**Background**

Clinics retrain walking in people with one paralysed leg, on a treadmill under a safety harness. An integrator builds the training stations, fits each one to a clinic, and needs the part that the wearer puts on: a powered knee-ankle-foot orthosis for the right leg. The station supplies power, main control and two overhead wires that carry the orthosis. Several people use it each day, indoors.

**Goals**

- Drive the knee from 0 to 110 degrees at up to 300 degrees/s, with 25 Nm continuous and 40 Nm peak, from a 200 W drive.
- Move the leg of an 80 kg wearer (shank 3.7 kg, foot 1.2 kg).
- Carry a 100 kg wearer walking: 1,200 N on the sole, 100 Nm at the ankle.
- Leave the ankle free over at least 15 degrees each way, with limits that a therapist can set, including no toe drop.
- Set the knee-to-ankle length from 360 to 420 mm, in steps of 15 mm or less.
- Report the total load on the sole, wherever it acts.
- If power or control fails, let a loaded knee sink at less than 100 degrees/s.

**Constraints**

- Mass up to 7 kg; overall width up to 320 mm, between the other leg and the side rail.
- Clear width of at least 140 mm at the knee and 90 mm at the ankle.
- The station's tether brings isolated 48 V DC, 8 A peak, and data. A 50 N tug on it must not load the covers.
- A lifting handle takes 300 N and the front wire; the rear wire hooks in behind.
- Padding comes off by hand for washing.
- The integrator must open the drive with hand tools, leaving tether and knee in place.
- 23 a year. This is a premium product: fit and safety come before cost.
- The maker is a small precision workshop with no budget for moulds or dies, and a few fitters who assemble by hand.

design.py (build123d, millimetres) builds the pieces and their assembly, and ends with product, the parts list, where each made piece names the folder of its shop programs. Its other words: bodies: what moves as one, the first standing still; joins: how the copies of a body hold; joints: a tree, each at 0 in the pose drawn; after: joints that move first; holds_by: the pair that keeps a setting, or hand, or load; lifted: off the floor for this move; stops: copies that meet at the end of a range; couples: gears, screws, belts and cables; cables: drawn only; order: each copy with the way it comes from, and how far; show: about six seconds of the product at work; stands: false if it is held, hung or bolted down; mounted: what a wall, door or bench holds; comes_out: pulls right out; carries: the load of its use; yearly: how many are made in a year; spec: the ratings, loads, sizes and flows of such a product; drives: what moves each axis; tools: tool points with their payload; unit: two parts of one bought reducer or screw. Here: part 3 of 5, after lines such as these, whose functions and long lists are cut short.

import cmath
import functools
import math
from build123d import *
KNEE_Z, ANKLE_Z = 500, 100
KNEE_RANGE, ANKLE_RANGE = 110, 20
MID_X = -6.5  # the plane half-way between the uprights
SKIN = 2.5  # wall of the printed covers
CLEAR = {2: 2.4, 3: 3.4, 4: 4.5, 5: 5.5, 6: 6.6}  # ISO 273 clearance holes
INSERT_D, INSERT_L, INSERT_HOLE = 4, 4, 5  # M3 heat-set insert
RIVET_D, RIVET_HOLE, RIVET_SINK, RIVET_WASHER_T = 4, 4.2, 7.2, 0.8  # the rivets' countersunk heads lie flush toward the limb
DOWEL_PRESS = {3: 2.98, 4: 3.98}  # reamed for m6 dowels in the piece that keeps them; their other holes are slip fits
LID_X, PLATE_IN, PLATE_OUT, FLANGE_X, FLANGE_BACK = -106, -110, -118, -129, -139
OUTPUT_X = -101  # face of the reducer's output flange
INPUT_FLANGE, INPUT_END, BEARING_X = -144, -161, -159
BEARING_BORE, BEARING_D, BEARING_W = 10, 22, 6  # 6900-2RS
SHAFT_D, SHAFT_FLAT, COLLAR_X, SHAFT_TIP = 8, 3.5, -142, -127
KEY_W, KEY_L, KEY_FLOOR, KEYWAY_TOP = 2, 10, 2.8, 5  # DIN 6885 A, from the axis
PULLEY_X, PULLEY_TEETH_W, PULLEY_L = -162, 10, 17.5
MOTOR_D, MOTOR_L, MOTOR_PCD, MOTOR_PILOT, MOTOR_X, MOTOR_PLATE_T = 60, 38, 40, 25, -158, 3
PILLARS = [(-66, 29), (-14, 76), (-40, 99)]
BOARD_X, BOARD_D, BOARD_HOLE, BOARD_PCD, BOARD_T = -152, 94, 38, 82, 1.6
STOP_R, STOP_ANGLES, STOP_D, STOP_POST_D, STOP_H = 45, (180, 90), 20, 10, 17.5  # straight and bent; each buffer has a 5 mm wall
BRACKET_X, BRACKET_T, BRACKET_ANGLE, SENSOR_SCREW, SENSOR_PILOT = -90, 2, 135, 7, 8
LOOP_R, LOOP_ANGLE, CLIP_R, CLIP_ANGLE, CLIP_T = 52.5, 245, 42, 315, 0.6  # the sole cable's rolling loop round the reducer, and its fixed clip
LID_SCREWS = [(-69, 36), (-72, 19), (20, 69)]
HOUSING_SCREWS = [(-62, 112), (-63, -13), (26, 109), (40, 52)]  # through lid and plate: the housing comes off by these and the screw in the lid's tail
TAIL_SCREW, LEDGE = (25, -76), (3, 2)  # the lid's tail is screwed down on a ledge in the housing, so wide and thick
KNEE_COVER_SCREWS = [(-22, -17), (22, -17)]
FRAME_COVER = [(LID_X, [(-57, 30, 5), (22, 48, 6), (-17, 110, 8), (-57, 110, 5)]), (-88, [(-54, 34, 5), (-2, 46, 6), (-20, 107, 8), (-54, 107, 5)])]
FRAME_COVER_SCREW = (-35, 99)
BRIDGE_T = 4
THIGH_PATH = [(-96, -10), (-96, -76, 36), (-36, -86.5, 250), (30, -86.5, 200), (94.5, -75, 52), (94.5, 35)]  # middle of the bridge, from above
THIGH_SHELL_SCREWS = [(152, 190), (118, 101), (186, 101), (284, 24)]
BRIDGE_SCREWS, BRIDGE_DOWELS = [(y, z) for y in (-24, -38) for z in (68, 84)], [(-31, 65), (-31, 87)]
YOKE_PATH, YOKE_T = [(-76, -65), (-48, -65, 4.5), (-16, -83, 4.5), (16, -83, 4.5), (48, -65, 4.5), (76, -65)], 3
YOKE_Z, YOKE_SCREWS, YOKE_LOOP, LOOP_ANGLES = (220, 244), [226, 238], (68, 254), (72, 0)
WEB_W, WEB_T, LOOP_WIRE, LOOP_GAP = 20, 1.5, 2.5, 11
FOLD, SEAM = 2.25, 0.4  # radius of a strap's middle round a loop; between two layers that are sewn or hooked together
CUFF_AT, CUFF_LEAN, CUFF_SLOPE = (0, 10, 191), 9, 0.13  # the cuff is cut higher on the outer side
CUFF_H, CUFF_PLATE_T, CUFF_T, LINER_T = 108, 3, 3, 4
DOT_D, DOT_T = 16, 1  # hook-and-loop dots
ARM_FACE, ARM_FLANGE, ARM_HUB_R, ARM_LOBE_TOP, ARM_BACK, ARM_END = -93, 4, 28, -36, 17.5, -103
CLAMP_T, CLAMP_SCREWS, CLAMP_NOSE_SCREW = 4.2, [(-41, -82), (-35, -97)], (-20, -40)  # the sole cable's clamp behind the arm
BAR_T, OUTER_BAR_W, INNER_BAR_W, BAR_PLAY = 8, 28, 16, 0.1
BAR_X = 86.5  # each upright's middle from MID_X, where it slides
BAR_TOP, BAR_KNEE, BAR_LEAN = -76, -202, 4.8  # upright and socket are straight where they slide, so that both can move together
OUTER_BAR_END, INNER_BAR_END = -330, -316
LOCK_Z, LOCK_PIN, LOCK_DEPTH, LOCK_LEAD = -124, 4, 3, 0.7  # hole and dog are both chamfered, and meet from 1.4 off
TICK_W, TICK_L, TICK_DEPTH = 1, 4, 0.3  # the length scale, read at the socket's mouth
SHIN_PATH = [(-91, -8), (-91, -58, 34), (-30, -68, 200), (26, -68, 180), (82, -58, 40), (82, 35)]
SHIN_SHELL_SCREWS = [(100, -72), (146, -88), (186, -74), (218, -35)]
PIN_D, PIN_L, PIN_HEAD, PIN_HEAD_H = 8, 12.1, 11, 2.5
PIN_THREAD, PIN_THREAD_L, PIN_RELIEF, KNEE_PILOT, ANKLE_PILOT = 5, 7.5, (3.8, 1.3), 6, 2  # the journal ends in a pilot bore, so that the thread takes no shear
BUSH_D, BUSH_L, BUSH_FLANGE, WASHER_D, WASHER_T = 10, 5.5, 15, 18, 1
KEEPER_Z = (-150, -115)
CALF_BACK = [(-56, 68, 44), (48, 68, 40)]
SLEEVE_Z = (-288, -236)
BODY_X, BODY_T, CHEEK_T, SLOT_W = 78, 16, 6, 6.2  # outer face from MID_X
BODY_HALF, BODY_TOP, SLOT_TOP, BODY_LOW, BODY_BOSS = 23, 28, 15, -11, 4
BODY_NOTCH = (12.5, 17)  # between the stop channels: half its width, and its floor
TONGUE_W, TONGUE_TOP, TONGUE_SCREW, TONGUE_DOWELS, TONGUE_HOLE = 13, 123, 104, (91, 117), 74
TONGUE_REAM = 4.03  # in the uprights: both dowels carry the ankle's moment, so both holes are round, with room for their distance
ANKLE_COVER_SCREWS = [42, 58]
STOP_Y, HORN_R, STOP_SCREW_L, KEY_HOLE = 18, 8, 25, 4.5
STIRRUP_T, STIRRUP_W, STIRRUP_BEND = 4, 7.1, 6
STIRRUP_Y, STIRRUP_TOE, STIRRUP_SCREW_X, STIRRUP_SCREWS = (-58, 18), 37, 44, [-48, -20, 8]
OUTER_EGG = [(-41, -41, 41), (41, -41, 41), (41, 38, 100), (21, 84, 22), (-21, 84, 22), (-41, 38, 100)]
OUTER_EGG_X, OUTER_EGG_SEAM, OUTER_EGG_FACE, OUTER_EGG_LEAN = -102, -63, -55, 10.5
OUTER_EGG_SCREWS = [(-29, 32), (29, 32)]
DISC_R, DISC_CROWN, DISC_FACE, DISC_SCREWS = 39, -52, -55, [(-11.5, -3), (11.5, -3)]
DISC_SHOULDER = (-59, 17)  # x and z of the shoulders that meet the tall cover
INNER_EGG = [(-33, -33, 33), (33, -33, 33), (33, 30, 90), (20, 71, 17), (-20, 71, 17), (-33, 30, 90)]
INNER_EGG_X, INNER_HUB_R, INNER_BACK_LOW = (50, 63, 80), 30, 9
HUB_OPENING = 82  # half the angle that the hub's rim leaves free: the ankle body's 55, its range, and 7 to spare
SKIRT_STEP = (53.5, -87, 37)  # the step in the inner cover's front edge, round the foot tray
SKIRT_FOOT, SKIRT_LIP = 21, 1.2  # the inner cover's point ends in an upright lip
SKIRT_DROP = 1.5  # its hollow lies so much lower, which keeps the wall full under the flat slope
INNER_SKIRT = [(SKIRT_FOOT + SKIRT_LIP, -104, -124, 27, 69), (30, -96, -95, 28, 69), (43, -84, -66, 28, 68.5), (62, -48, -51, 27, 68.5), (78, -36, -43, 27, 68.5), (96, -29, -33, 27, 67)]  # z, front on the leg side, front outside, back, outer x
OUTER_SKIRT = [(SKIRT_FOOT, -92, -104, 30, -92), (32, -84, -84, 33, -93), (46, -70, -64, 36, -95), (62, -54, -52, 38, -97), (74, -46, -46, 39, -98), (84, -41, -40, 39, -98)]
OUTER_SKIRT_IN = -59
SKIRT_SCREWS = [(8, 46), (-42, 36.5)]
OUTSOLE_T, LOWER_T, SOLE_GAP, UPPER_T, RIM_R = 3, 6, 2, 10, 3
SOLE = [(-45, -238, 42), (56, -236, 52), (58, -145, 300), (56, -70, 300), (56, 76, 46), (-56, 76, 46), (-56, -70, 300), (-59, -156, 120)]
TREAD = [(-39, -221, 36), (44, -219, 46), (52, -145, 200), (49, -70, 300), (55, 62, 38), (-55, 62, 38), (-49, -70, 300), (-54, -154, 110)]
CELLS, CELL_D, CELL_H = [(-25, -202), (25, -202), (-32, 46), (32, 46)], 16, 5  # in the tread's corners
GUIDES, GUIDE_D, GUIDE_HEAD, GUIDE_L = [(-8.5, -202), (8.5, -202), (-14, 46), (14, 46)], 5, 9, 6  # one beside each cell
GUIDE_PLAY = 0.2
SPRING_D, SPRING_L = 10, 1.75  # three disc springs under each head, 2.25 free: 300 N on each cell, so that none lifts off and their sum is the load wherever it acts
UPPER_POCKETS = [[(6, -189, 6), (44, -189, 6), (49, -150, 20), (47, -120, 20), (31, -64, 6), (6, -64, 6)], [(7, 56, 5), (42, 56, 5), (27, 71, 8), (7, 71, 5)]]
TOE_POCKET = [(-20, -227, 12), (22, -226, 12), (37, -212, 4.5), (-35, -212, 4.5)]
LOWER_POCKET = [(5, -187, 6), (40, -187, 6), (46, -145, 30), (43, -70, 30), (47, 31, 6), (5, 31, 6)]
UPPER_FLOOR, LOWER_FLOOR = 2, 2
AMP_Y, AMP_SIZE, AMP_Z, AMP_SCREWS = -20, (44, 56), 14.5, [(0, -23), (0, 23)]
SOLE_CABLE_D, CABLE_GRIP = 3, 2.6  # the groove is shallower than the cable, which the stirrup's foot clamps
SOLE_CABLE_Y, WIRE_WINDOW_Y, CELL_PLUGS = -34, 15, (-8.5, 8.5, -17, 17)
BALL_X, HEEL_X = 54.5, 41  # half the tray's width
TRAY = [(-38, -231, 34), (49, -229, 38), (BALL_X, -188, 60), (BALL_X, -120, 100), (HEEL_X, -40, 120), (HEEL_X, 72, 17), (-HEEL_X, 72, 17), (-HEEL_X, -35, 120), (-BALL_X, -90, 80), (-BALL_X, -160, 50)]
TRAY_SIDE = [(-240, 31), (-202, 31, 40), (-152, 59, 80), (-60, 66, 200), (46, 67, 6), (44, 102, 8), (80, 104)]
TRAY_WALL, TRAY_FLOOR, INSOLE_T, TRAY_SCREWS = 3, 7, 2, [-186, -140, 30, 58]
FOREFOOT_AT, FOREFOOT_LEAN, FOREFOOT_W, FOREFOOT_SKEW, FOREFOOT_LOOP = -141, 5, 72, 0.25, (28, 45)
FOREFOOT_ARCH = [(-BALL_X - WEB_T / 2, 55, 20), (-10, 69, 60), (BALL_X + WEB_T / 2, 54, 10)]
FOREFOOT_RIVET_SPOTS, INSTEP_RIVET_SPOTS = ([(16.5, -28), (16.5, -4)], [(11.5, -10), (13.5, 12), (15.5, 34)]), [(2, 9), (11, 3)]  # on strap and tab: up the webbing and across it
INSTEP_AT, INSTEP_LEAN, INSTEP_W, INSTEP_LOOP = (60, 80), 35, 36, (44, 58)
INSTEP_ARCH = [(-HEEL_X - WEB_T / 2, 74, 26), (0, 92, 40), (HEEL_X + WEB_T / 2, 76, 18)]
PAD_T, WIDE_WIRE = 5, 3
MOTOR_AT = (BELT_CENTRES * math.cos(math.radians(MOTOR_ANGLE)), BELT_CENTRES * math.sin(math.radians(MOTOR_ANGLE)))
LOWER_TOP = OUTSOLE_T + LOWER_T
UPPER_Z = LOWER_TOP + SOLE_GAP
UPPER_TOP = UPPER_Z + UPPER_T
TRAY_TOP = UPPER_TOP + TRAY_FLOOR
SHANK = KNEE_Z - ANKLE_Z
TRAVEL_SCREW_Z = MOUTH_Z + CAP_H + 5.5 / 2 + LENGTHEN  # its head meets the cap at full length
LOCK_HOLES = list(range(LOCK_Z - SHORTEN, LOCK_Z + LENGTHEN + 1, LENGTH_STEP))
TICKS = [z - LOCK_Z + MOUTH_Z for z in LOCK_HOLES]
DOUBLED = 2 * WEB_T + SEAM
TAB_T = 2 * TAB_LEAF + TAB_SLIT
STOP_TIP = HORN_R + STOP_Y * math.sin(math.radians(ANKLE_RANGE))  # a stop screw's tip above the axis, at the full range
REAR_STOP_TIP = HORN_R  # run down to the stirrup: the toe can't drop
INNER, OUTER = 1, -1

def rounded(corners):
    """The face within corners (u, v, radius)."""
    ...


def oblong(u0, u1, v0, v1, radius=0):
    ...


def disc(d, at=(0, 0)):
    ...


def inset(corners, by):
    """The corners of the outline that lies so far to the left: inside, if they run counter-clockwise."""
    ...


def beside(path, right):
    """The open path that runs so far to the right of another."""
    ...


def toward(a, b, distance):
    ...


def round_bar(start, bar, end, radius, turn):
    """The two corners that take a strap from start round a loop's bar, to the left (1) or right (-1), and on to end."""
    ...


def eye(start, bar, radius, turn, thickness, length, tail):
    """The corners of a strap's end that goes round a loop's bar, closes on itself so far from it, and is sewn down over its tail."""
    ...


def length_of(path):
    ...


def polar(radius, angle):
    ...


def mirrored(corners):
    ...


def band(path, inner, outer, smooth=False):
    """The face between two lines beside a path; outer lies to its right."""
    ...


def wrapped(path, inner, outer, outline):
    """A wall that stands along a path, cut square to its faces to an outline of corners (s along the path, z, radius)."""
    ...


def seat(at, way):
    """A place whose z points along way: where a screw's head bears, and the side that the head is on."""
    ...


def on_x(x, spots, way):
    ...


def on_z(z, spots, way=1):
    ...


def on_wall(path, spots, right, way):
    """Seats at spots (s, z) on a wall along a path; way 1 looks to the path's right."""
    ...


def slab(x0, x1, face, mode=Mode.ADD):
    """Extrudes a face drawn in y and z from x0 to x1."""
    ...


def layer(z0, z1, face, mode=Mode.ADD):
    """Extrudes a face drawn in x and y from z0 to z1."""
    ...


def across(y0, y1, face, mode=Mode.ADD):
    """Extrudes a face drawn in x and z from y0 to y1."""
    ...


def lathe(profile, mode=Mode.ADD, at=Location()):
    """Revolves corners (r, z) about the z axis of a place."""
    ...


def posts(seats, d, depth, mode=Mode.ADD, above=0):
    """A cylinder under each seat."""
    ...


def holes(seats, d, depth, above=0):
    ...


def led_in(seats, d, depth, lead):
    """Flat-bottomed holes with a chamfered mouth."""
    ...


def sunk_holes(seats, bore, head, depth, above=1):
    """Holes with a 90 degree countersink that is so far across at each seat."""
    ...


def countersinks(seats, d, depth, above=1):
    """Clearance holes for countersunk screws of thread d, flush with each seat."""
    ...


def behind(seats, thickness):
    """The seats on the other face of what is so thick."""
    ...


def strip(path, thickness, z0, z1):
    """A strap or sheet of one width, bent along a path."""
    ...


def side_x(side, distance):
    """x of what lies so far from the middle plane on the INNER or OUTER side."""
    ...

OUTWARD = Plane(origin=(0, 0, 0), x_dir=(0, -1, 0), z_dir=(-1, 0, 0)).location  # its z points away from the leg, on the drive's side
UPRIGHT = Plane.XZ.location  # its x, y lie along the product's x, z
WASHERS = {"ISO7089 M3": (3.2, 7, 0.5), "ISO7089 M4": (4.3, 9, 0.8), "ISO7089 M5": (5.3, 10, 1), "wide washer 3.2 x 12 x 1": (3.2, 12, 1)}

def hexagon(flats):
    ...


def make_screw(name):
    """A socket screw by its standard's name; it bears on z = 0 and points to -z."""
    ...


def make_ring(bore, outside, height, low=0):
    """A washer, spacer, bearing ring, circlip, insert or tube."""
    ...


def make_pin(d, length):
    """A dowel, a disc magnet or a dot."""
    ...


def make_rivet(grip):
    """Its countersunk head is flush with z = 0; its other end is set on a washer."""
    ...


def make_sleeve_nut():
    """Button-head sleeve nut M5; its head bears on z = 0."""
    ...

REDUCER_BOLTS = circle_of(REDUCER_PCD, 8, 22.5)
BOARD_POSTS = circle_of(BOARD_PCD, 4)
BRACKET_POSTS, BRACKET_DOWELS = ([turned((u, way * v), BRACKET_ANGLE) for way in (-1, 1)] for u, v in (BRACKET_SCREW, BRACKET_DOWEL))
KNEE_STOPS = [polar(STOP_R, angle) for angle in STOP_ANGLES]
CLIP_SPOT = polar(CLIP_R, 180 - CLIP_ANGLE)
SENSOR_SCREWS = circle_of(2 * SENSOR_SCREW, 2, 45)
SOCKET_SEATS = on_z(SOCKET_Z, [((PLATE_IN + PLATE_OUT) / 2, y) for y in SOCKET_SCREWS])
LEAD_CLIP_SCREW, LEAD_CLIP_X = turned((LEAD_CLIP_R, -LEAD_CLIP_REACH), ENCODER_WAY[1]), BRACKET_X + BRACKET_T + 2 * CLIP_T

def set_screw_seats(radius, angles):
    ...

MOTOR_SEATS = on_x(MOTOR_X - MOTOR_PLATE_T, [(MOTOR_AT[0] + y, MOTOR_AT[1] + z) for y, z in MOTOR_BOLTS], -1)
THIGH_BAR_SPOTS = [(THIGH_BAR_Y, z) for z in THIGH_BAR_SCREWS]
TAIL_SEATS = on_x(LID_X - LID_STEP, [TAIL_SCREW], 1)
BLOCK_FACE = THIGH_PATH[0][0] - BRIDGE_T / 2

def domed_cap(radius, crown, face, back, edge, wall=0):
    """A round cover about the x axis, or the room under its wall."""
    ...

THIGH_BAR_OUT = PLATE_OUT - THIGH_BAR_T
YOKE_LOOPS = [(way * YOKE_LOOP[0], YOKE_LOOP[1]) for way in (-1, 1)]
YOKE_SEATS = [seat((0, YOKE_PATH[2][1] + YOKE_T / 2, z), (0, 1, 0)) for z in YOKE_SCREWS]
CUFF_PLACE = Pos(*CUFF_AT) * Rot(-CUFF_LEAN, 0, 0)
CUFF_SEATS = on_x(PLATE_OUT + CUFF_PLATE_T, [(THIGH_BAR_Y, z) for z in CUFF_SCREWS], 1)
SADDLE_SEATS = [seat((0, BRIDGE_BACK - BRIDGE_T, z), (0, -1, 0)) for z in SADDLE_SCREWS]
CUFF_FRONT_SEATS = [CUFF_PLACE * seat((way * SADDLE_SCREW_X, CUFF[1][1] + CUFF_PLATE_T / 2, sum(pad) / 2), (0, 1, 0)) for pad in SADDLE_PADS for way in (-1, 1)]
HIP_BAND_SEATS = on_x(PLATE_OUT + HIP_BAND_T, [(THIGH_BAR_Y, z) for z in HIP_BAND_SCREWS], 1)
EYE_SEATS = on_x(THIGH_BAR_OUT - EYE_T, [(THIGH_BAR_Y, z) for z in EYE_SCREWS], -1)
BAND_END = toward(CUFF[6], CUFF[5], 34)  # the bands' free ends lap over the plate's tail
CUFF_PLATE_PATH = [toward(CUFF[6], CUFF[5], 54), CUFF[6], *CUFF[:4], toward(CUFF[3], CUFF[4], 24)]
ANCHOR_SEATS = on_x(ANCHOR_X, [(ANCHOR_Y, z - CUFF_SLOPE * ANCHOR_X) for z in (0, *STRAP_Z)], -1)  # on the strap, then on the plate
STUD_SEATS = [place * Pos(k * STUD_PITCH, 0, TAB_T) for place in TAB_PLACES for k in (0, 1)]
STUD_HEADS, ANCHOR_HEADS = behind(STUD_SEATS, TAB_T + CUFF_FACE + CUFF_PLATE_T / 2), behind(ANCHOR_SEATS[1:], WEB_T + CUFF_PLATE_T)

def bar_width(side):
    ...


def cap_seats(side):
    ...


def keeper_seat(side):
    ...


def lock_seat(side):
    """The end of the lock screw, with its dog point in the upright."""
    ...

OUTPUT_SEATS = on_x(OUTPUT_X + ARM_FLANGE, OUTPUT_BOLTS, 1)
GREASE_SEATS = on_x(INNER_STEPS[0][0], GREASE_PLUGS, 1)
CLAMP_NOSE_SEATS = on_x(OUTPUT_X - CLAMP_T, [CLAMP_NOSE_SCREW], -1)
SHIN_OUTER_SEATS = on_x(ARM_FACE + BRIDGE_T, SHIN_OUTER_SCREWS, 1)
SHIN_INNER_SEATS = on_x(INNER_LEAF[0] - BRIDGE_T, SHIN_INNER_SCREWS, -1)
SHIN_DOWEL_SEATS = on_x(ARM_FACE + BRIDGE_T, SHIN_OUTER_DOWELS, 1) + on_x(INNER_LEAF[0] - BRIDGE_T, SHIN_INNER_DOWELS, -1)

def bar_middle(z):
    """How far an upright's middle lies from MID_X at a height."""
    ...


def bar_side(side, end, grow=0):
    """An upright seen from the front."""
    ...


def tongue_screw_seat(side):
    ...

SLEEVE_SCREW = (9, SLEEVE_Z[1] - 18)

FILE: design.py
def make_upright(side, end):
    half, floor, face = bar_width(side) / 2, side_x(side, BODY_X), side_x(side, BAR_X + BAR_T / 2)
    with BuildPart() as bar:
        across(-half, half, bar_side(side, end))
        slab(-110, 110, rounded([(-half, end - 1), (half, end - 1), (half, BAR_TOP, 4), (-half, BAR_TOP, 4)]), Mode.INTERSECT)
        pocket, top = (TONGUE_W + 0.1) / 2, TONGUE_TOP - SHANK + 0.5
        slab(floor, MID_X, rounded([(-pocket, end - 1), (pocket, end - 1), (pocket, top, 3.5), (-pocket, top, 3.5)]), Mode.SUBTRACT)  # for the ankle body's tongue
        holes([tongue_screw_seat(side)], CLEAR[5], 5)
        holes([tongue_screw_seat(side)], 10, 0, 5)
        holes(on_x(floor, [(0, z - SHANK) for z in TONGUE_DOWELS], -side), TONGUE_REAM, 10)
        led_in(on_x(face, [(0, z) for z in LOCK_HOLES], side), LOCK_PIN, LOCK_DEPTH + 0.5, LOCK_LEAD)
        for z in TICKS:
            slab(face, face - side * TICK_DEPTH, oblong(half - TICK_L, half + TICK_W, z - TICK_W / 2, z + TICK_W / 2, TICK_W / 2), Mode.SUBTRACT)
        holes(on_x(side_x(side, BAR_X - BAR_T / 2), [(0, TRAVEL_SCREW_Z)], -side), 3, BAR_T)
        if side == OUTER:
            holes(on_x(side_x(side, BAR_X + BAR_T), [SLEEVE_SCREW], side), 3, 20)
    return bar.part


def make_outer_upright():
    return make_upright(OUTER, OUTER_BAR_END)


def make_inner_upright():
    return make_upright(INNER, INNER_BAR_END)


CABLE_Y = -8  # beside the tongue screw's head
SLEEVE_SEAT = seat((side_x(OUTER, bar_middle(SLEEVE_SCREW[1]) + BAR_T / 2 + 2.4), *SLEEVE_SCREW), (-1, 0, 0))


def make_cable_sleeve():
    """Slides on from the upright's lower end and guides the sole cable."""
    half = OUTER_BAR_W / 2
    def section(z, grow):
        near, far = side_x(OUTER, bar_middle(z) - BAR_T / 2 - grow), side_x(OUTER, bar_middle(z) + BAR_T / 2 + grow)
        hump = [(far, CABLE_Y + 2.5 + grow, 0.5), (far - 4.8, CABLE_Y + 2.5 + grow, 2), (far - 4.8, CABLE_Y - 2.5 - grow, 2), (far, CABLE_Y - 2.5 - grow, 0.5), (far, -half - grow, grow)]
        return Pos(0, 0, z) * rounded([(near, -half - grow, grow), (near, half + grow, grow), (far, half + grow, grow), *hump])
    with BuildPart() as sleeve:
        loft([section(z, 2.2) for z in SLEEVE_Z])
        loft([section(z, 0.2) for z in SLEEVE_Z], mode=Mode.SUBTRACT)
        slab(side_x(OUTER, BODY_X), MID_X, oblong(-TONGUE_W / 2 - 0.4, TONGUE_W / 2 + 0.4, SLEEVE_Z[0] - 5, TONGUE_TOP - SHANK + 1, 3), Mode.SUBTRACT)
        slab(side_x(OUTER, BODY_X + 4), MID_X, oblong(-0.6, 0.6, SLEEVE_Z[0], SLEEVE_Z[1] - 10), Mode.SUBTRACT)
        countersinks([SLEEVE_SEAT], 3, 4)
    return sleeve.part


# ================================================================ ankles
def body_x(side, w):
    return side_x(side, BODY_X - w)


def make_ankle_body():
    """A double-action brace joint in quenched and tempered stainless steel: fork, two stop channels and the tongue for the upright. x is w."""
    half, tongue, (notch, floor) = BODY_HALF, TONGUE_W / 2, BODY_NOTCH
    with BuildPart() as body:
        right = [(half - 9, BODY_LOW, 8), (half, 10, 10), (half, BODY_TOP, 1)]
        slab(0, BODY_T, rounded(right + mirrored(right)))
        slab(CHEEK_T, BODY_T, oblong(-notch, notch, floor, BODY_TOP + 10, 6.5), Mode.SUBTRACT)
        right = [(half - 2, BODY_TOP - 1, 0), (half - 2, BODY_TOP, 0), (8, BODY_TOP, 6.5), (8, 62, 10), (tongue, 70, 10), (tongue, TONGUE_TOP, 4)]
        slab(0, CHEEK_T, rounded(right + mirrored(right)))
        slab(CHEEK_T, CHEEK_T + SLOT_W, oblong(-30, 30, BODY_LOW - 1, SLOT_TOP), Mode.SUBTRACT)
        slab(-BODY_BOSS, 0, disc(14))
        holes(on_x(BODY_T, [(0, 0)], 1), PIN_D, BODY_T - CHEEK_T + ANKLE_PILOT)  # H7 for the pivot pin
        holes(on_x(-BODY_BOSS, [(0, 0)], -1), PIN_THREAD, BODY_BOSS + CHEEK_T)
        holes(on_x(BODY_T, DISC_SCREWS, 1), 3, BODY_T - CHEEK_T)
        holes(on_z(BODY_TOP, [(CHEEK_T + SLOT_W / 2, way * STOP_Y) for way in (-1, 1)]), 6, BODY_TOP - SLOT_TOP)
        holes(on_x(0, [(0, TONGUE_SCREW)], -1), CLEAR[6], CHEEK_T)
        holes(on_x(0, [(0, z) for z in TONGUE_DOWELS], -1), DOWEL_PRESS[4], CHEEK_T)
        holes(on_x(0, [(0, z) for z in ANKLE_COVER_SCREWS + [TONGUE_HOLE]], -1), CLEAR[3], CHEEK_T)
    return body.part


def stirrup_path(side):
    x = body_x(side, STIRRUP_W + STIRRUP_T / 2)
    return [(x, ANKLE_Z + 12), (x, UPPER_TOP + STIRRUP_T / 2, STIRRUP_BEND + STIRRUP_T / 2), (side * STIRRUP_TOE, UPPER_TOP + STIRRUP_T / 2)]


def stirrup_seats(side):
    return on_z(UPPER_TOP + STIRRUP_T, [(side * STIRRUP_SCREW_X, y) for y in STIRRUP_SCREWS])


def make_stirrup(side):
    """Hardened. Its two round horns meet the flat tips of the stop screws, so that these are pushed along their axes at every setting."""
    front, back = STIRRUP_Y
    wrap = 92 + ANKLE_RANGE
    horn = (STOP_Y + HORN_R, HORN_R * math.tan(math.radians(wrap / 2)))
    neck = complex(*horn) + complex(*polar(horn[1] + 2.5, 90 + wrap))
    head = [(17, -14, 10), (horn[0], -5, 10), (*horn, HORN_R), (neck.real, neck.imag, 1.5), (6, 10, 4)]
    outline = [(front, 0), (back, 0), (back, 60, 20), *[(y, ANKLE_Z + z, r) for y, z, r in head], *[(-y, ANKLE_Z + z, r) for y, z, r in head[::-1]], (-22, 64, 20), (front, 38, 8)]
    x = body_x(side, STIRRUP_W)
    with BuildPart() as stirrup:
        across(front, horn[0] + 1, band(stirrup_path(side), -STIRRUP_T / 2, STIRRUP_T / 2))
        slab(-100, 100, rounded(outline), Mode.INTERSECT)
        slab(x, x - side * STIRRUP_T, rounded([(-34, 42, 3), (-2, 42, 4), (-2, 68, 4), (-12, 60, 6)]), Mode.SUBTRACT)
        holes(on_x(x, [(0, ANKLE_Z)], side), BUSH_D, STIRRUP_T)  # H7 for the bush
        holes(on_x(x, SKIRT_SCREWS, side), 3, STIRRUP_T)
        countersinks(stirrup_seats(side), 5, STIRRUP_T)
    return stirrup.part


def make_outer_stirrup():
    return make_stirrup(OUTER)


def make_inner_stirrup():
    return make_stirrup(INNER)

def leaning(x):
    """All that lies on the leg side of a plane through x on the ankle axis that leans outward as the outer cover does."""
    return Pos(x, 0, 0) * Rot(0, -OUTER_EGG_LEAN, 0) * Solid.make_box(100, 200, 300, Plane(origin=(0, -100, -150)))


@functools.cache
def outer_egg(wall):
    """The tall cover of the outer ankle as one body, or the room inside its wall."""
    with BuildPart() as egg:
        slab(OUTER_EGG_X + wall, -40, rounded(inset(OUTER_EGG, wall)))
        add(leaning(OUTER_EGG_FACE - wall), mode=Mode.SUBTRACT)
        fillet(egg.faces().sort_by(Axis.X)[0].edges(), 10 - wall)
        fillet(max(egg.faces().filter_by(GeomType.PLANE), key=lambda face: face.area * face.normal_at().X).edges(), 4 - wall)
    return egg.part


def swing_sector(half_angle):
    """The room below the ankle axis that the stirrup swings through."""
    return rounded([(0, 0), polar(120, -90 - half_angle), (0, -120), polar(120, -90 + half_angle)])


def key_ways(side):
    """The stop screws are set through these, with the covers on."""
    holes(on_z(100, [(body_x(side, CHEEK_T + SLOT_W / 2), way * STOP_Y) for way in (-1, 1)]), KEY_HOLE, 45)


def outer_egg_way():
    """Openings for the upright with its cable, and for the stirrup."""
    slab(body_x(OUTER, -10.5), body_x(OUTER, CHEEK_T + 0.5), oblong(-OUTER_BAR_W / 2 - 0.5, OUTER_BAR_W / 2 + 0.5, 68, 100), Mode.SUBTRACT)
    slab(body_x(OUTER, -10.5), OUTER_EGG_FACE, swing_sector(66), Mode.SUBTRACT)
    key_ways(OUTER)


OUTER_EGG_SEATS = on_x(OUTER_EGG_FACE - 9, OUTER_EGG_SCREWS, 1)
OUTER_TONGUE_SEATS = on_x(body_x(OUTER, -6), [(0, z) for z in ANKLE_COVER_SCREWS], -1)
INNER_TONGUE_SEATS = on_x(body_x(INNER, CHEEK_T + 6), [(0, z) for z in ANKLE_COVER_SCREWS], -1)
EGG_JOINT_X = OUTER_EGG_FACE - 17


def make_outer_ankle_cover():
    with BuildPart() as cover:
        add(outer_egg(0))
        add(outer_egg(SKIN), mode=Mode.SUBTRACT)
        add(leaning(OUTER_EGG_SEAM - 0.15), mode=Mode.SUBTRACT)
        slab(OUTER_EGG_SEAM - 0.5, -40, oblong(-50, 50, -50, 17), Mode.SUBTRACT)
        outer_egg_way()
        posts(on_x(EGG_JOINT_X, OUTER_EGG_SCREWS, 1), 8, EGG_JOINT_X - OUTER_EGG_X - 1.8)
        holes(on_x(EGG_JOINT_X, OUTER_EGG_SCREWS, 1), INSERT_D, INSERT_HOLE + 1)
        posts([place * Pos(0, 0, 10) for place in OUTER_TONGUE_SEATS], 10, 16)
        holes(OUTER_TONGUE_SEATS, CLEAR[3], 6)
        holes(OUTER_TONGUE_SEATS, 6.2, 0, 15)
    return cover.part


def make_outer_ankle_back():
    """The tall cover's half on the leg side, above the round cover."""
    with BuildPart() as back:
        add(outer_egg(0))
        add(outer_egg(SKIN), mode=Mode.SUBTRACT)
        add(leaning(OUTER_EGG_SEAM + 0.15), mode=Mode.INTERSECT)
        slab(-110, -40, oblong(-50, 50, -50, 17.5) + disc(2 * DISC_R + 0.8), Mode.SUBTRACT)
        outer_egg_way()
        posts([place * Pos(0, 0, 1.5) for place in OUTER_EGG_SEATS], 9, OUTER_EGG_FACE - 7.5 - EGG_JOINT_X)
        for z in ANKLE_COVER_SCREWS:
            slab(body_x(OUTER, CHEEK_T), OUTER_EGG_FACE - 1.5 - z * math.tan(math.radians(OUTER_EGG_LEAN)), disc(8, (0, z)))
        slab(OUTER_EGG_SEAM - 0.4, -40, disc(2 * DISC_R + 0.8), Mode.SUBTRACT)
        holes(on_x(body_x(OUTER, CHEEK_T), [(0, z) for z in ANKLE_COVER_SCREWS], -1), INSERT_D, INSERT_HOLE + 1)
        holes(OUTER_EGG_SEATS, CLEAR[3], 10)
        holes(OUTER_EGG_SEATS, 6.2, 0, 10)
    return back.part


DISC_SEATS = on_x(body_x(OUTER, BODY_T + 8), DISC_SCREWS, 1)


def make_ankle_disc():
    """The round cover on the leg side of the outer ankle."""
    with BuildPart() as cover:
        slab(OUTER_EGG_SEAM - 5, DISC_SHOULDER[0], rounded(OUTER_EGG) & oblong(-50, 50, 0, DISC_SHOULDER[1]))
        add(leaning(OUTER_EGG_SEAM + 0.15), mode=Mode.INTERSECT)
        slab(OUTER_EGG_SEAM - 5, OUTER_EGG_SEAM + 1, rounded(inset(OUTER_EGG, SKIN)), Mode.SUBTRACT)
        add(domed_cap(DISC_R, DISC_CROWN, DISC_FACE, OUTER_EGG_SEAM, 4))
        add(domed_cap(DISC_R, DISC_CROWN, DISC_FACE, OUTER_EGG_SEAM - 1, 4, 2), mode=Mode.SUBTRACT)
        slab(body_x(OUTER, BODY_T), DISC_CROWN - 1.5, disc(9.4, DISC_SCREWS[0]))
        slab(body_x(OUTER, BODY_T), DISC_CROWN - 1.5, disc(9.4, DISC_SCREWS[1]))
        holes(DISC_SEATS, CLEAR[3], 8)
        holes(DISC_SEATS, 6, 0, 12)
    return cover.part


@functools.cache
def inner_egg(wall):
    """The oval cover of the inner ankle as one body, or the room inside its wall."""
    with BuildPart() as egg:
        slab(INNER_EGG_X[0] + wall, INNER_EGG_X[2] - wall, rounded(inset(INNER_EGG, wall)))
        fillet(egg.faces().sort_by(Axis.X)[-1].edges(), 7 - wall)
        fillet(egg.faces().sort_by(Axis.X)[0].edges(), 5 - wall)
    return egg.part


def inner_egg_half(x0, x1):
    add(inner_egg(0))
    add(inner_egg(2), mode=Mode.SUBTRACT)
    slab(x0, x1, oblong(-50, 50, -50, 100), Mode.INTERSECT)
    slab(INNER_EGG_X[1], body_x(INNER, -0.4), oblong(-7.2, 7.2, 60, 100), Mode.SUBTRACT)  # for the tongue
    key_ways(INNER)


def make_inner_ankle_cover():
    with BuildPart() as cover:
        inner_egg_half(INNER_EGG_X[1] + 0.15, 100)
        slab(0, body_x(INNER, STIRRUP_W - 0.8), swing_sector(66), Mode.SUBTRACT)
        seats = on_x(body_x(INNER, 0), [(0, z) for z in ANKLE_COVER_SCREWS], -1)
        posts(seats, 8, INNER_EGG_X[2] - body_x(INNER, 0) - 1)
        holes(seats, INSERT_D, INSERT_HOLE)
    return cover.part


def make_inner_ankle_back():
    """The oval cover's half on the leg side, above the stirrup cover's hub."""
    with BuildPart() as back:
        inner_egg_half(0, INNER_EGG_X[1] - 0.15)
        slab(0, 100, oblong(-50, 50, -50, INNER_BACK_LOW), Mode.SUBTRACT)
        slab(0, 100, disc(2 * INNER_HUB_R + 1.2), Mode.SUBTRACT)
        posts([place * Pos(0, 0, 8) for place in INNER_TONGUE_SEATS], 10, 14)
        holes(INNER_TONGUE_SEATS, CLEAR[3], 6)
        holes(INNER_TONGUE_SEATS, 6.2, 0, 12)
    return back.part


def skirt_plan(row, inside, wall=0):
    _, near, far, back, outside = row
    corners = [(inside, near, 3), (outside, far, 3), (outside, back, 9), (inside, back, 3)]
    return rounded(inset(corners if outside > inside else corners[::-1], wall))


def skirt(rows, inside, wall):
    """A stirrup cover's flared body through rows of plan sections, or the room inside its wall."""
    return Solid.make_loft([Pos(0, 0, row[0]) * skirt_plan(row, inside, wall).outer_wire() for row in rows])


def skirt_seats(side):
    return on_x(body_x(side, STIRRUP_W + STIRRUP_T + 6), SKIRT_SCREWS, -side)


def skirt_fixing(side):
    """The bosses that bear on the stirrup, and the notch for the stirrup's foot."""
    inside, face = INNER_EGG_X[0] if side == INNER else OUTER_SKIRT_IN, body_x(side, STIRRUP_W + STIRRUP_T)
    for spot in SKIRT_SCREWS:
        slab(inside + side, face, disc(10, spot))
    countersinks(skirt_seats(side), 3, 7, 12)
    slab(inside - side, face, oblong(STIRRUP_Y[0] - 0.5, STIRRUP_Y[1] + 0.5, 0, UPPER_TOP + STIRRUP_T + 0.5), Mode.SUBTRACT)


def make_inner_stirrup_cover():
    near, seam = INNER_EGG_X[0], INNER_EGG_X[1] - 1.8
    axis = (0, ANKLE_Z)
    with BuildPart() as cover:
        add(skirt(INNER_SKIRT, near, 0))
        layer(SKIRT_FOOT, SKIRT_FOOT + SKIRT_LIP, skirt_plan(INNER_SKIRT[0], near))
        add(skirt([(z - SKIRT_DROP, *plan) for z, *plan in INNER_SKIRT[:-1]] + INNER_SKIRT[-1:], near, 2), mode=Mode.SUBTRACT)
        slab(seam, 100, disc(2 * INNER_EGG[0][2] + 1.6, axis), Mode.SUBTRACT)
        slab(0, 100, disc(2 * INNER_HUB_R - 2, axis), Mode.SUBTRACT)
        lathe([(0, 0), (INNER_HUB_R, 0, 4), (INNER_HUB_R, seam - near), (INNER_HUB_R - 2, seam - near), (INNER_HUB_R - 2, 2, 2), (0, 2)], at=seat((near, *axis), (1, 0, 0)))
        slab(near + 2, 100, Pos(*axis) * swing_sector(58) & disc(2 * INNER_HUB_R + 0.4, axis), Mode.SUBTRACT)
        slab(near + 4.5, 100, Pos(*axis) * Rot(0, 0, 180) * swing_sector(HUB_OPENING), Mode.SUBTRACT)
        slab(0, SKIRT_STEP[0], oblong(-140, SKIRT_STEP[1], 0, SKIRT_STEP[2], 2), Mode.SUBTRACT)
        holes(on_x(near, [axis], -1), PIN_HEAD + 1, 2)  # for the pivot pin
        skirt_fixing(INNER)
    return cover.part


def make_outer_stirrup_cover():
    with BuildPart() as cover:
        add(skirt(OUTER_SKIRT, OUTER_SKIRT_IN, 0))
        add(skirt(OUTER_SKIRT, OUTER_SKIRT_IN, 2), mode=Mode.SUBTRACT)
        slab(-110, 0, disc(2 * OUTER_EGG[0][2] + 1.6, (0, ANKLE_Z)), Mode.SUBTRACT)
        skirt_fixing(OUTER)
    return cover.part


# ================================================================ foot
AMP_SPOTS = [(x, AMP_Y + y) for x, y in AMP_SCREWS]
TRAY_SPOTS = [(0, y) for y in TRAY_SCREWS]
STIRRUP_SPOTS = [(way * STIRRUP_SCREW_X, y) for way in (-1, 1) for y in STIRRUP_SCREWS]
GUIDE_SEAT_Z = UPPER_Z - GUIDE_L


def make_outsole():
    with BuildPart() as outsole:
        layer(0, OUTSOLE_T, rounded(inset(TREAD, 1.5)))
        holes(on_z(OUTSOLE_T, GUIDES), SPRING_D + 1, OUTSOLE_T)
    return outsole.part


def make_lower_sole_plate():
    floor = OUTSOLE_T + LOWER_FLOOR
    with BuildPart() as plate:
        layer(OUTSOLE_T, LOWER_TOP, rounded(TREAD))
        for pocket in (LOWER_POCKET, mirrored(LOWER_POCKET)):
            layer(floor, LOWER_TOP, rounded(pocket), Mode.SUBTRACT)
        holes(on_z(LOWER_TOP, CELLS), CELL_D + 0.2, LOWER_TOP - floor)
        for x, y in CELLS:  # ways for the cells' leads
            layer(floor, LOWER_TOP, oblong(x - 2.5, x + 2.5, y, y - math.copysign(22, y)), Mode.SUBTRACT)
        holes(on_z(LOWER_TOP, GUIDES), GUIDE_D + GUIDE_PLAY, LOWER_T)
        holes(on_z(OUTSOLE_T, GUIDES, -1), SPRING_D + 0.5, GUIDE_SEAT_Z + SPRING_L - OUTSOLE_T)
    return plate.part


def make_upper_sole_plate():
    """Its rims widen toward the stirrups, where the ankle's moment is largest."""
    floor, (wide, long) = UPPER_Z + UPPER_FLOOR, AMP_SIZE
    with BuildPart() as plate:
        layer(UPPER_Z, UPPER_TOP, rounded(SOLE))
        fillet(plate.edges().filter_by(Plane.XY), RIM_R)
        for pocket in (TOE_POCKET, *UPPER_POCKETS, *map(mirrored, UPPER_POCKETS)):
            layer(floor, UPPER_TOP, rounded(pocket), Mode.SUBTRACT)
        layer(floor, UPPER_TOP, oblong(-wide / 2 - 6, wide / 2 + 6, AMP_Y - long / 2 - 8, WIRE_WINDOW_Y + 6, 5), Mode.SUBTRACT)  # the amplifier's bay
        posts(on_z(AMP_Z, AMP_SPOTS), 7, AMP_Z - floor)
        layer(UPPER_Z, floor, oblong(-25, 25, WIRE_WINDOW_Y - 3.5, WIRE_WINDOW_Y + 3.5, 3.5), Mode.SUBTRACT)
        layer(UPPER_TOP - CABLE_GRIP, UPPER_TOP, oblong(-70, 0, SOLE_CABLE_Y - 2.5, SOLE_CABLE_Y + 2.5) - oblong(-wide / 2, wide / 2, -100, 100), Mode.SUBTRACT)
        holes(on_z(UPPER_TOP, GUIDES + TRAY_SPOTS), 4, UPPER_T)
        holes(on_z(UPPER_TOP, STIRRUP_SPOTS), 5, UPPER_T)
        holes(on_z(AMP_Z, AMP_SPOTS), 3, AMP_Z - UPPER_Z)
    return plate.part


def make_load_cell():
    top = UPPER_Z - OUTSOLE_T - LOWER_FLOOR
    with BuildPart() as cell:
        lathe([(0, 0), (CELL_D / 2, 0), (CELL_D / 2, CELL_H), (2, CELL_H), (2, top), (0, top)])
    return cell.part


def make_guide_screw():
    """Low-head shoulder screw; the lower plate slides on its shoulder, and the disc springs under its head press that plate on to the cells."""
    shoulder = GUIDE_L
    with BuildPart() as screw:
        lathe([(0, -shoulder - 7), (2, -shoulder - 7), (2, -shoulder), (GUIDE_D / 2 - 0.02, -shoulder), (GUIDE_D / 2 - 0.02, 0), (GUIDE_HEAD / 2, 0), (GUIDE_HEAD / 2, 2.5), (0, 2.5)])
        layer(0.5, 2.5, hexagon(3), Mode.SUBTRACT)
    return screw.part


def make_amplifier_board():
    with BuildPart() as board:
        layer(0, BOARD_T, oblong(-AMP_SIZE[0] / 2, AMP_SIZE[0] / 2, -AMP_SIZE[1] / 2, AMP_SIZE[1] / 2, 3))
        holes(on_z(BOARD_T, AMP_SCREWS), 3.2, BOARD_T)
    return board.part


FOREFOOT = Pos(0, FOREFOOT_AT, UPPER_TOP) * Rot(FOREFOOT_LEAN, 0, 0) * UPRIGHT
INSTEP = Pos(0, *INSTEP_AT) * Rot(INSTEP_LEAN, 0, 0) * UPRIGHT
FOREFOOT_X, INSTEP_X = FOREFOOT_ARCH[-1][0], INSTEP_ARCH[-1][0]
FOREFOOT_RIVETS = [on_x(side * (BALL_X - TRAY_WALL), spots, -side) for side, spots in zip((OUTER, INNER), FOREFOOT_RIVET_SPOTS)]  # inside the tray: the strap's, and the tab's
INSTEP_RIVETS = [on_x(side * (HEEL_X - TRAY_WALL), INSTEP_RIVET_SPOTS, -side) for side in (OUTER, INNER)]
FOOT_STRAP_HEADS, FOOT_TAB_HEADS = ([FOREFOOT * place for place in forefoot] + [INSTEP * place for place in instep] for forefoot, instep in zip(FOREFOOT_RIVETS, INSTEP_RIVETS))


def make_foot_tray():
    with BuildPart() as tray:
        layer(UPPER_TOP, 110, rounded(TRAY))
        fillet(tray.faces().sort_by(Axis.Z)[0].edges(), 5)
        with BuildPart(mode=Mode.SUBTRACT) as room:
            layer(TRAY_TOP, 115, rounded(inset(TRAY, TRAY_WALL)))
            fillet(room.faces().sort_by(Axis.Z)[0].edges(), 2)
        slab(-70, 70, rounded([*TRAY_SIDE, (TRAY_SIDE[-1][0], 120), (TRAY_SIDE[0][0], 120)]), Mode.SUBTRACT)
        for way in (-1, 1):  # over the stirrups' feet
            layer(UPPER_TOP, UPPER_TOP + STIRRUP_T + 0.3, oblong(way * (STIRRUP_TOE - 0.5), way * 70, STIRRUP_Y[0] - 0.5, STIRRUP_Y[1] + 0.5), Mode.SUBTRACT)
        countersinks(on_z(TRAY_TOP, TRAY_SPOTS), 4, TRAY_FLOOR)
        sunk_holes(FOOT_STRAP_HEADS + FOOT_TAB_HEADS, RIVET_HOLE, RIVET_SINK, TRAY_WALL + 1)
    return tray.part


def make_insole():
    with BuildPart() as insole:
        layer(TRAY_TOP, TRAY_TOP + INSOLE_T, rounded(inset(TRAY, TRAY_WALL + 2)))
    return insole.part


def arch_strap_path(arch, loop, foot):
    """Up the far wall, over the foot, round the loop's top bar and back over itself."""
    x = arch[-1][0]
    over = beside([(arch[0][0], foot), *arch, (x, foot)], -WEB_T - SEAM)
    return [(arch[0][0], foot), *arch, *round_bar(arch[-1], (x + FOLD, loop[1]), over[3], FOLD, 1), over[3], over[2], toward(over[2], over[1], 26)]


def arch_tab_path(x, loop, foot):
    """Up the near wall, round the loop's lower bar, and all the way down again: the two layers are sewn together, and the rivets go through both."""
    neck = 6
    return [(x, foot), *eye((x, foot), (x + FOLD, loop[0]), FOLD, -1, WEB_T, neck, loop[0] - neck - foot)]


def arch_tape_path(arch):
    return beside([toward(arch[1], arch[0], 25), arch[1], toward(arch[2], arch[1], 15)], -(WEB_T + SEAM) / 2)


def arch_pad_path(arch, far, near):
    return beside([(arch[0][0], arch[0][1] - far), *arch[:2], toward(arch[2], arch[1], near)], (WEB_T + PAD_T) / 2)


FOREFOOT_PATH, FOREFOOT_TAB_PATH = arch_strap_path(FOREFOOT_ARCH, FOREFOOT_LOOP, -8), arch_tab_path(FOREFOOT_X, FOREFOOT_LOOP, -8)
INSTEP_PATH, INSTEP_TAB_PATH = arch_strap_path(INSTEP_ARCH, INSTEP_LOOP, -8), arch_tab_path(INSTEP_X, INSTEP_LOOP, -8)
FOREFOOT_PAD_PATH = beside([toward(FOREFOOT_ARCH[0], FOREFOOT_ARCH[1], 19), FOREFOOT_ARCH[1], toward(FOREFOOT_ARCH[2], FOREFOOT_ARCH[1], 9)], (WEB_T + PAD_T) / 2)
INSTEP_PAD_PATH = arch_pad_path(INSTEP_ARCH, 26, 14)


def forefoot_band(path, thickness=WEB_T):
    """The forefoot strap crosses the ball of the foot obliquely, and its ends are cut level with the sole."""
    x, half = FOREFOOT_X - WEB_T / 2, FOREFOOT_W / 2
    edge = [(-70, -FOREFOOT_X * FOREFOOT_SKEW), (-x, -FOREFOOT_X * FOREFOOT_SKEW), (x, FOREFOOT_X * FOREFOOT_SKEW), (70, FOREFOOT_X * FOREFOOT_SKEW)]
    strip(path, thickness, -60, 60)
    across(-20, 100, rounded([(u, v - half) for u, v in edge] + [(u, v + half) for u, v in edge[::-1]]), Mode.INTERSECT)
    add(FOREFOOT.inverse() * Solid.make_box(140, 400, 30, Plane(origin=(-70, -300, UPPER_TOP + 1 - 30))), mode=Mode.SUBTRACT)
    holes(sum(FOREFOOT_RIVETS, []), RIVET_HOLE, TRAY_WALL + DOUBLED)


def make_forefoot_strap():
    with BuildPart() as strap:
        forefoot_band(FOREFOOT_PATH)
    return strap.part


def make_forefoot_tab():
    with BuildPart() as tab:
        forefoot_band(FOREFOOT_TAB_PATH)
    return tab.part


def make_forefoot_hook_tape():
    with BuildPart() as tape:
        forefoot_band(arch_tape_path(FOREFOOT_ARCH), SEAM)
    return tape.part


def make_forefoot_pad():
    end, half, skew = length_of(FOREFOOT_PAD_PATH) - 1, FOREFOOT_W / 2, 40 * FOREFOOT_SKEW
    with BuildPart() as pad:
        add(wrapped(FOREFOOT_PAD_PATH, -PAD_T / 2, PAD_T / 2, [(1, -half - skew, 8), (end, -half + skew, 8), (end, half + skew + 10, 8), (1, half - skew + 10, 8)]))
    return pad.part


def instep_band(path):
    """The instep strap's ends are cut off where the heel begins to curve."""
    strip(path, WEB_T, -INSTEP_W / 2, INSTEP_W / 2)
    add(INSTEP.inverse() * Solid.make_box(140, 50, 150, Plane(origin=(-70, INSTEP_AT[0], 0))), mode=Mode.SUBTRACT)
    holes(sum(INSTEP_RIVETS, []), RIVET_HOLE, TRAY_WALL + DOUBLED)


def make_instep_strap():
    with BuildPart() as strap:
        instep_band(INSTEP_PATH)
    return strap.part


def make_instep_tab():
    with BuildPart() as tab:
        instep_band(INSTEP_TAB_PATH)
    return tab.part


def make_instep_hook_tape():
    with BuildPart() as tape:
        strip(arch_tape_path(INSTEP_ARCH), SEAM, -INSTEP_W / 2, INSTEP_W / 2)
    return tape.part


def make_instep_pad():
    end, half = length_of(INSTEP_PAD_PATH) - 1, INSTEP_W / 2
    with BuildPart() as pad:
        add(wrapped(INSTEP_PAD_PATH, -PAD_T / 2, PAD_T / 2, [(1, -half - 3, 8), (end, -half - 3, 8), (end, half + 8, 8), (1, half + 8, 8)]))
    return pad.part


# ================================================================ assembly
KNEE, ANKLE, FLOOR = Pos(0, 0, KNEE_Z), Pos(0, 0, ANKLE_Z), Pos(0, 0, 0)
DRIVE = KNEE * OUTWARD
MOTOR = KNEE * Pos(MOTOR_X, *MOTOR_AT) * OUTWARD
BIG_PULLEY, SMALL_PULLEY = DRIVE * Pos(0, 0, -PULLEY_X), MOTOR * Pos(0, 0, MOTOR_X - PULLEY_X)
HANDLE = KNEE * Pos(0, YOKE_PATH[0][1], 0) * UPRIGHT
SHACKLE_PLACES = [HANDLE * Pos(x, z, 0) * Rot(0, 0, angle) for (x, z), angle in zip(YOKE_LOOPS, LOOP_ANGLES)]
CUFF_WORLD = KNEE * CUFF_PLACE
SIDES = (OUTER, INNER)
BEARING_Z = [-BEARING_X - 2 * BEARING_W, -BEARING_X - BEARING_W]
BODY_PLACES = [ANKLE * Pos(body_x(side, 0), 0, 0) * Rot(0, 0, 180 if side == INNER else 0) for side in SIDES]


def ankle_seats(w, spots, way=1):
    """The same seats on both ankles; way 1 looks toward the leg."""
    return [ANKLE * place for side in SIDES for place in on_x(body_x(side, w), spots, -side * way)]


def within(frame, places, sink=0):
    return [frame * place * Pos(0, 0, -sink) for place in places]


def rivet(grip):
    return f"rivet {RIVET_D}x{grip:g} grip, semi-tubular, with 90 degree countersunk head"


INSERT, PIVOT_WASHER, BUSH = "INSERT M3x4", "polymer thrust washer 10 x 18 x 1", "flanged steel-backed PTFE bush 8 x 10 x 5.5"
# The drive's screws, the pivot pins and the shackle pins are set with threadlocker; those that are set by hand have a nylon patch.
DOT = f"self-adhesive hook-and-loop dot pair, {DOT_D} mm"
TAIL_DOTS = on_wall(CUFF_PLATE_PATH, [(10, way * CUFF_H / 4 - CUFF_SLOPE * BAND_END[0]) for way in (1, -1)], CUFF_PLATE_T / 2, 1)
STANDARD = {  # name: what is bought, and where each copy sits
    "Reducer screw": ("ISO4762 M5x25", within(KNEE, on_x(INPUT_FLANGE, REDUCER_BOLTS, -1))),
    "Output screw": ("ISO4762 M6x12", within(KNEE, OUTPUT_SEATS)),
    "Wave generator washer": ("wide washer 3.2 x 12 x 1", within(KNEE, on_x(SHAFT_TIP, [(0, 0)], 1))),
    "Wave generator screw": ("ISO4762 M3x8", within(KNEE, on_x(SHAFT_TIP + 1, [(0, 0)], 1))),
    "Big pulley screw": ("ISO4026 M3x6", within(BIG_PULLEY, set_screw_seats(KEY_FLOOR + KEY_W + 6, [0]))),
    "Small pulley screw": ("ISO4026 M3x4", within(SMALL_PULLEY, set_screw_seats(SHAFT_FLAT + 4, [0]) + set_screw_seats(SHAFT_D / 2 + 4, [90]))),
    "Clip screw": ("ISO7380 M3x5", within(DRIVE, on_z(2 * CLIP_T - INPUT_FLANGE, [CLIP_SPOT]))),
    "Socket bracket screw": ("ISO10642 M3x10", within(KNEE, SOCKET_SEATS)),
    "Cable clamp insert": (INSERT, within(KNEE, on_x(OUTPUT_X, CLAMP_SCREWS, 1))),
    "Cable clamp washer": ("ISO7089 M3", within(KNEE, on_x(ARM_FACE, CLAMP_SCREWS, 1))),
    "Cable clamp screw": ("ISO4762 M3x12", within(KNEE, on_x(ARM_FACE + 0.5, CLAMP_SCREWS, 1))),
    "Clamp nose screw": ("ISO10642 M3x10", within(KNEE, CLAMP_NOSE_SEATS)),
    "Motor screw": ("ISO10642 M4x8", within(KNEE, MOTOR_SEATS)),
    "Motor plate screw": ("ISO7380 M4x10", within(KNEE, on_x(MOTOR_X - MOTOR_PLATE_T, PILLARS, -1))),
    "Servo board screw": ("ISO7380 M3x6", within(KNEE, on_x(BOARD_X - BOARD_T, BOARD_POSTS, -1))),
    "Stop post screw": ("ISO4762 M5x35", within(KNEE, on_x(PLATE_IN + STOP_H, KNEE_STOPS, 1))),
    "Bracket dowel": ("ISO2338 3x28", within(KNEE, on_x(BRACKET_X + BRACKET_T, BRACKET_DOWELS, 1), 28)),
    "Bracket screw": ("ISO7380 M3x30", within(KNEE, on_x(BRACKET_X + BRACKET_T, BRACKET_POSTS, 1))),
    "Lead clip screw": ("ISO7380 M3x4", within(KNEE, on_x(LEAD_CLIP_X, [LEAD_CLIP_SCREW], 1))),
    "Encoder screw": ("ISO4762 M2x4", within(KNEE, on_x(BRACKET_X + BRACKET_T + 2, SENSOR_SCREWS, 1))),
    "Housing screw": ("ISO10642 M3x16", within(KNEE, on_x(LID_X, HOUSING_SCREWS, 1))),
    "Housing insert": (INSERT, within(KNEE, on_x(PLATE_OUT, HOUSING_SCREWS, 1) + on_x(PLATE_IN, [TAIL_SCREW], 1))),
    "Lid tail screw": ("ISO10642 M3x8", within(KNEE, TAIL_SEATS)),
    "Lid screw": ("ISO10642 M3x10", within(KNEE, on_x(LID_X, LID_SCREWS, 1))),
    "Frame cover screw": ("ISO10642 M3x16", within(KNEE, on_x(FRAME_COVER[1][0] - 3, [FRAME_COVER_SCREW], 1))),
    "Knee cover screw": ("ISO4762 M3x12", within(KNEE, on_x(ARM_FACE + 5, KNEE_COVER_SCREWS, 1))),
    "Thigh upright screw": ("ISO4762 M5x16", within(KNEE, on_x(THIGH_BAR_OUT, THIGH_BAR_SPOTS, -1))),
    "Thigh bridge dowel": ("ISO2338 4x20", within(KNEE, on_x(BLOCK_FACE + BRIDGE_T, BRIDGE_DOWELS, 1), 20)),
    "Thigh bridge washer": ("ISO7089 M5", within(KNEE, on_x(BLOCK_FACE + BRIDGE_T, BRIDGE_SCREWS, 1))),
    "Thigh bridge screw": ("ISO7380 M5x25", within(KNEE, on_x(BLOCK_FACE + BRIDGE_T + 1, BRIDGE_SCREWS, 1))),
    "Thigh shell screw": ("ISO10642 M3x8", within(KNEE, on_wall(THIGH_PATH, THIGH_SHELL_SCREWS, -BRIDGE_T / 2, -1))),
    "Thigh shell insert": (INSERT, within(KNEE, on_wall(THIGH_PATH, THIGH_SHELL_SCREWS, BRIDGE_T / 2, -1))),
    "Yoke screw": ("ISO7380 M4x8", within(KNEE, YOKE_SEATS)),
    "Hip band screw": ("ISO7380 M4x10", within(KNEE, HIP_BAND_SEATS)),
    "Wire eye screw": ("ISO7380 M4x10", within(KNEE, EYE_SEATS)),
    "Saddle screw": ("ISO10642 M4x12", within(KNEE, SADDLE_SEATS)),
    "Cuff screw": ("DIN965 M4x10 countersunk socket screw", within(KNEE, CUFF_SEATS + CUFF_FRONT_SEATS)),
    "Stud": (rivet(CUFF_PLATE_T + CUFF_T + TAB_T + 1), within(CUFF_WORLD, STUD_HEADS)),
    "Strap rivet washer": ("ISO7089 M4", within(CUFF_WORLD, ANCHOR_SEATS[1:])),
    "Strap rivet": (rivet(CUFF_PLATE_T + WEB_T + RIVET_WASHER_T), within(CUFF_WORLD, ANCHOR_HEADS)),
    "Stud washer": ("ISO7089 M5", within(CUFF_WORLD, STUD_SEATS)),

    "Shin bridge dowel": ("ISO2338 3x8", within(KNEE, SHIN_DOWEL_SEATS, 8)),
    "Shin bridge screw": ("ISO7380 M5x12", within(KNEE, SHIN_OUTER_SEATS)),
    "Hinge leaf washer": ("ISO7089 M5", within(KNEE, SHIN_INNER_SEATS)),
    "Hinge leaf screw": ("ISO7380 M5x10", within(KNEE, SHIN_INNER_SEATS, -1)),
    "Shin shell screw": ("ISO10642 M3x8", within(KNEE, on_wall(SHIN_PATH, SHIN_SHELL_SCREWS, -BRIDGE_T / 2, -1))),
    "Shin shell insert": (INSERT, within(KNEE, on_wall(SHIN_PATH, SHIN_SHELL_SCREWS, BRIDGE_T / 2, -1))),
    "Cap screw": ("ISO10642 M3x10", within(KNEE, cap_seats(OUTER) + cap_seats(INNER))),
    "Grease plug": ("ISO4026 M3x4", within(KNEE, GREASE_SEATS)),
    "Lock screw": ("ISO4028 M6x12 chamfered dog point, with nylon patch", [KNEE * lock_seat(side) for side in SIDES]),
    "Travel screw": ("ISO4762 M3x6", [KNEE * seat((side_x(side, BAR_X - BAR_T / 2), 0, TRAVEL_SCREW_Z), (-side, 0, 0)) for side in SIDES]),
    "Keeper washer": ("ISO7089 M3", within(KNEE, map(keeper_seat, SIDES), -WEB_T)),
    "Keeper screw": ("ISO7380 M3x8", within(KNEE, map(keeper_seat, SIDES), -WEB_T - 0.5)),
    "Sleeve screw": ("ISO10642 M3x8", [KNEE * SLEEVE_SEAT]),
    "Tongue screw": ("ISO7380 M5x10", [KNEE * tongue_screw_seat(side) for side in SIDES]),
    "Tongue nut": ("button-head sleeve nut M5, 6.5 x 5.5", ankle_seats(CHEEK_T, [(0, TONGUE_SCREW)])),
    "Tongue dowel": ("ISO2338 4x10", ankle_seats(CHEEK_T, [(0, z) for z in TONGUE_DOWELS], -1)),
    "Ankle stop screw": (f"ISO4026 M6x{STOP_SCREW_L} 45H, with nylon patch", [ANKLE * Pos(body_x(side, CHEEK_T + SLOT_W / 2), y, tip + STOP_SCREW_L) for side in SIDES for y, tip in ((-STOP_Y, STOP_TIP), (STOP_Y, REAR_STOP_TIP))]),
    "Outer cover screw": ("ISO4762 M3x16", within(ANKLE, OUTER_TONGUE_SEATS)),
    "Outer back insert": (INSERT, within(ANKLE, on_x(body_x(OUTER, CHEEK_T), [(0, z) for z in ANKLE_COVER_SCREWS], -1))),
    "Outer back screw": ("ISO7380 M3x12", within(ANKLE, OUTER_EGG_SEATS)),
    "Outer cover insert": (INSERT, within(ANKLE, on_x(EGG_JOINT_X, OUTER_EGG_SCREWS, 1))),
    "Disc screw": ("ISO4762 M3x12", within(ANKLE, DISC_SEATS)),
    "Inner cover screw": ("ISO4762 M3x16", within(ANKLE, INNER_TONGUE_SEATS)),
    "Inner cover insert": (INSERT, within(ANKLE, on_x(body_x(INNER, 0), [(0, z) for z in ANKLE_COVER_SCREWS], -1))),
    "Stirrup cover screw": ("ISO10642 M3x10", skirt_seats(OUTER) + skirt_seats(INNER)),
    "Stirrup screw": ("ISO10642 M5x12", stirrup_seats(OUTER) + stirrup_seats(INNER)),
    "Amplifier screw": ("ISO7380 M3x5", on_z(AMP_Z + BOARD_T, AMP_SPOTS)),
    "Tray screw": ("ISO10642 M4x16", on_z(TRAY_TOP, TRAY_SPOTS)),
    "Foot rivet": (rivet(TRAY_WALL + WEB_T + RIVET_WASHER_T), FOOT_STRAP_HEADS),
    "Tab rivet": (rivet(TRAY_WALL + DOUBLED + RIVET_WASHER_T), FOOT_TAB_HEADS),
    "Foot rivet washer": ("ISO7089 M4", behind(FOOT_STRAP_HEADS, TRAY_WALL + WEB_T) + behind(FOOT_TAB_HEADS, TRAY_WALL + DOUBLED)),
    # the dots are drawn sunk in the foam or cloth that they hold
    "Thigh lining dot": (DOT, within(KNEE, on_wall(THIGH_PATH, [(152, 104)], -BRIDGE_T / 2, -1))),
    "Shin lining dot": (DOT, within(KNEE, on_wall(SHIN_PATH, [(130, -68), (130, -92)], -BRIDGE_T / 2, -1))),
    "Cuff liner dot": (DOT, within(CUFF_WORLD, on_wall(CUFF_PLATE_PATH, [(85, 15), (242, 35), (242, -20), (350, -10)], -CUFF_PLATE_T / 2, -1))),
    "Cuff band dot": (DOT, within(CUFF_WORLD, TAIL_DOTS)),
    "Insole dot": (DOT, on_z(TRAY_TOP, [(0, y) for y in (-208, -100, 44)])),
    "Pad backing dot": (DOT, within(KNEE, [seat((x, CALF_BACK[0][1] - WEB_T / 2, sum(KEEPER_Z) / 2), (0, -1, 0)) for x in (-25, -3, 19)])),
    "Forefoot pad dot": (DOT, within(FOREFOOT, on_wall(FOREFOOT_PAD_PATH, [(10, -26), (10, 12), (73, -10), (73, 28)], -PAD_T / 2, 1))),
    "Instep pad dot": (DOT, within(INSTEP, on_wall(INSTEP_PAD_PATH, [(s, z) for s in (41, 80) for z in (-9, 9)], -PAD_T / 2, 1))),
}


def fitted(name):
    """The copies of a standard part, in their places."""
    kind, size = STANDARD[name][0].split()[:2]
    if kind == "INSERT":
        shape = make_ring(3, INSERT_D, INSERT_L, -INSERT_L)
    elif kind == "rivet":
        shape = make_rivet(float(size.split("x")[1]))
    elif STANDARD[name][0] in WASHERS:
        shape = make_ring(*WASHERS[STANDARD[name][0]])
    elif STANDARD[name][0] == DOT:
        shape = make_pin(DOT_D, DOT_T)
    elif name == "Tongue nut":
        shape = make_sleeve_nut()
    elif kind == "ISO2338":
        shape = make_pin(*(int(n) for n in size.split("x")))
    else:
        shape = make_screw(STANDARD[name][0])
    return [place * shape for place in STANDARD[name][1]]
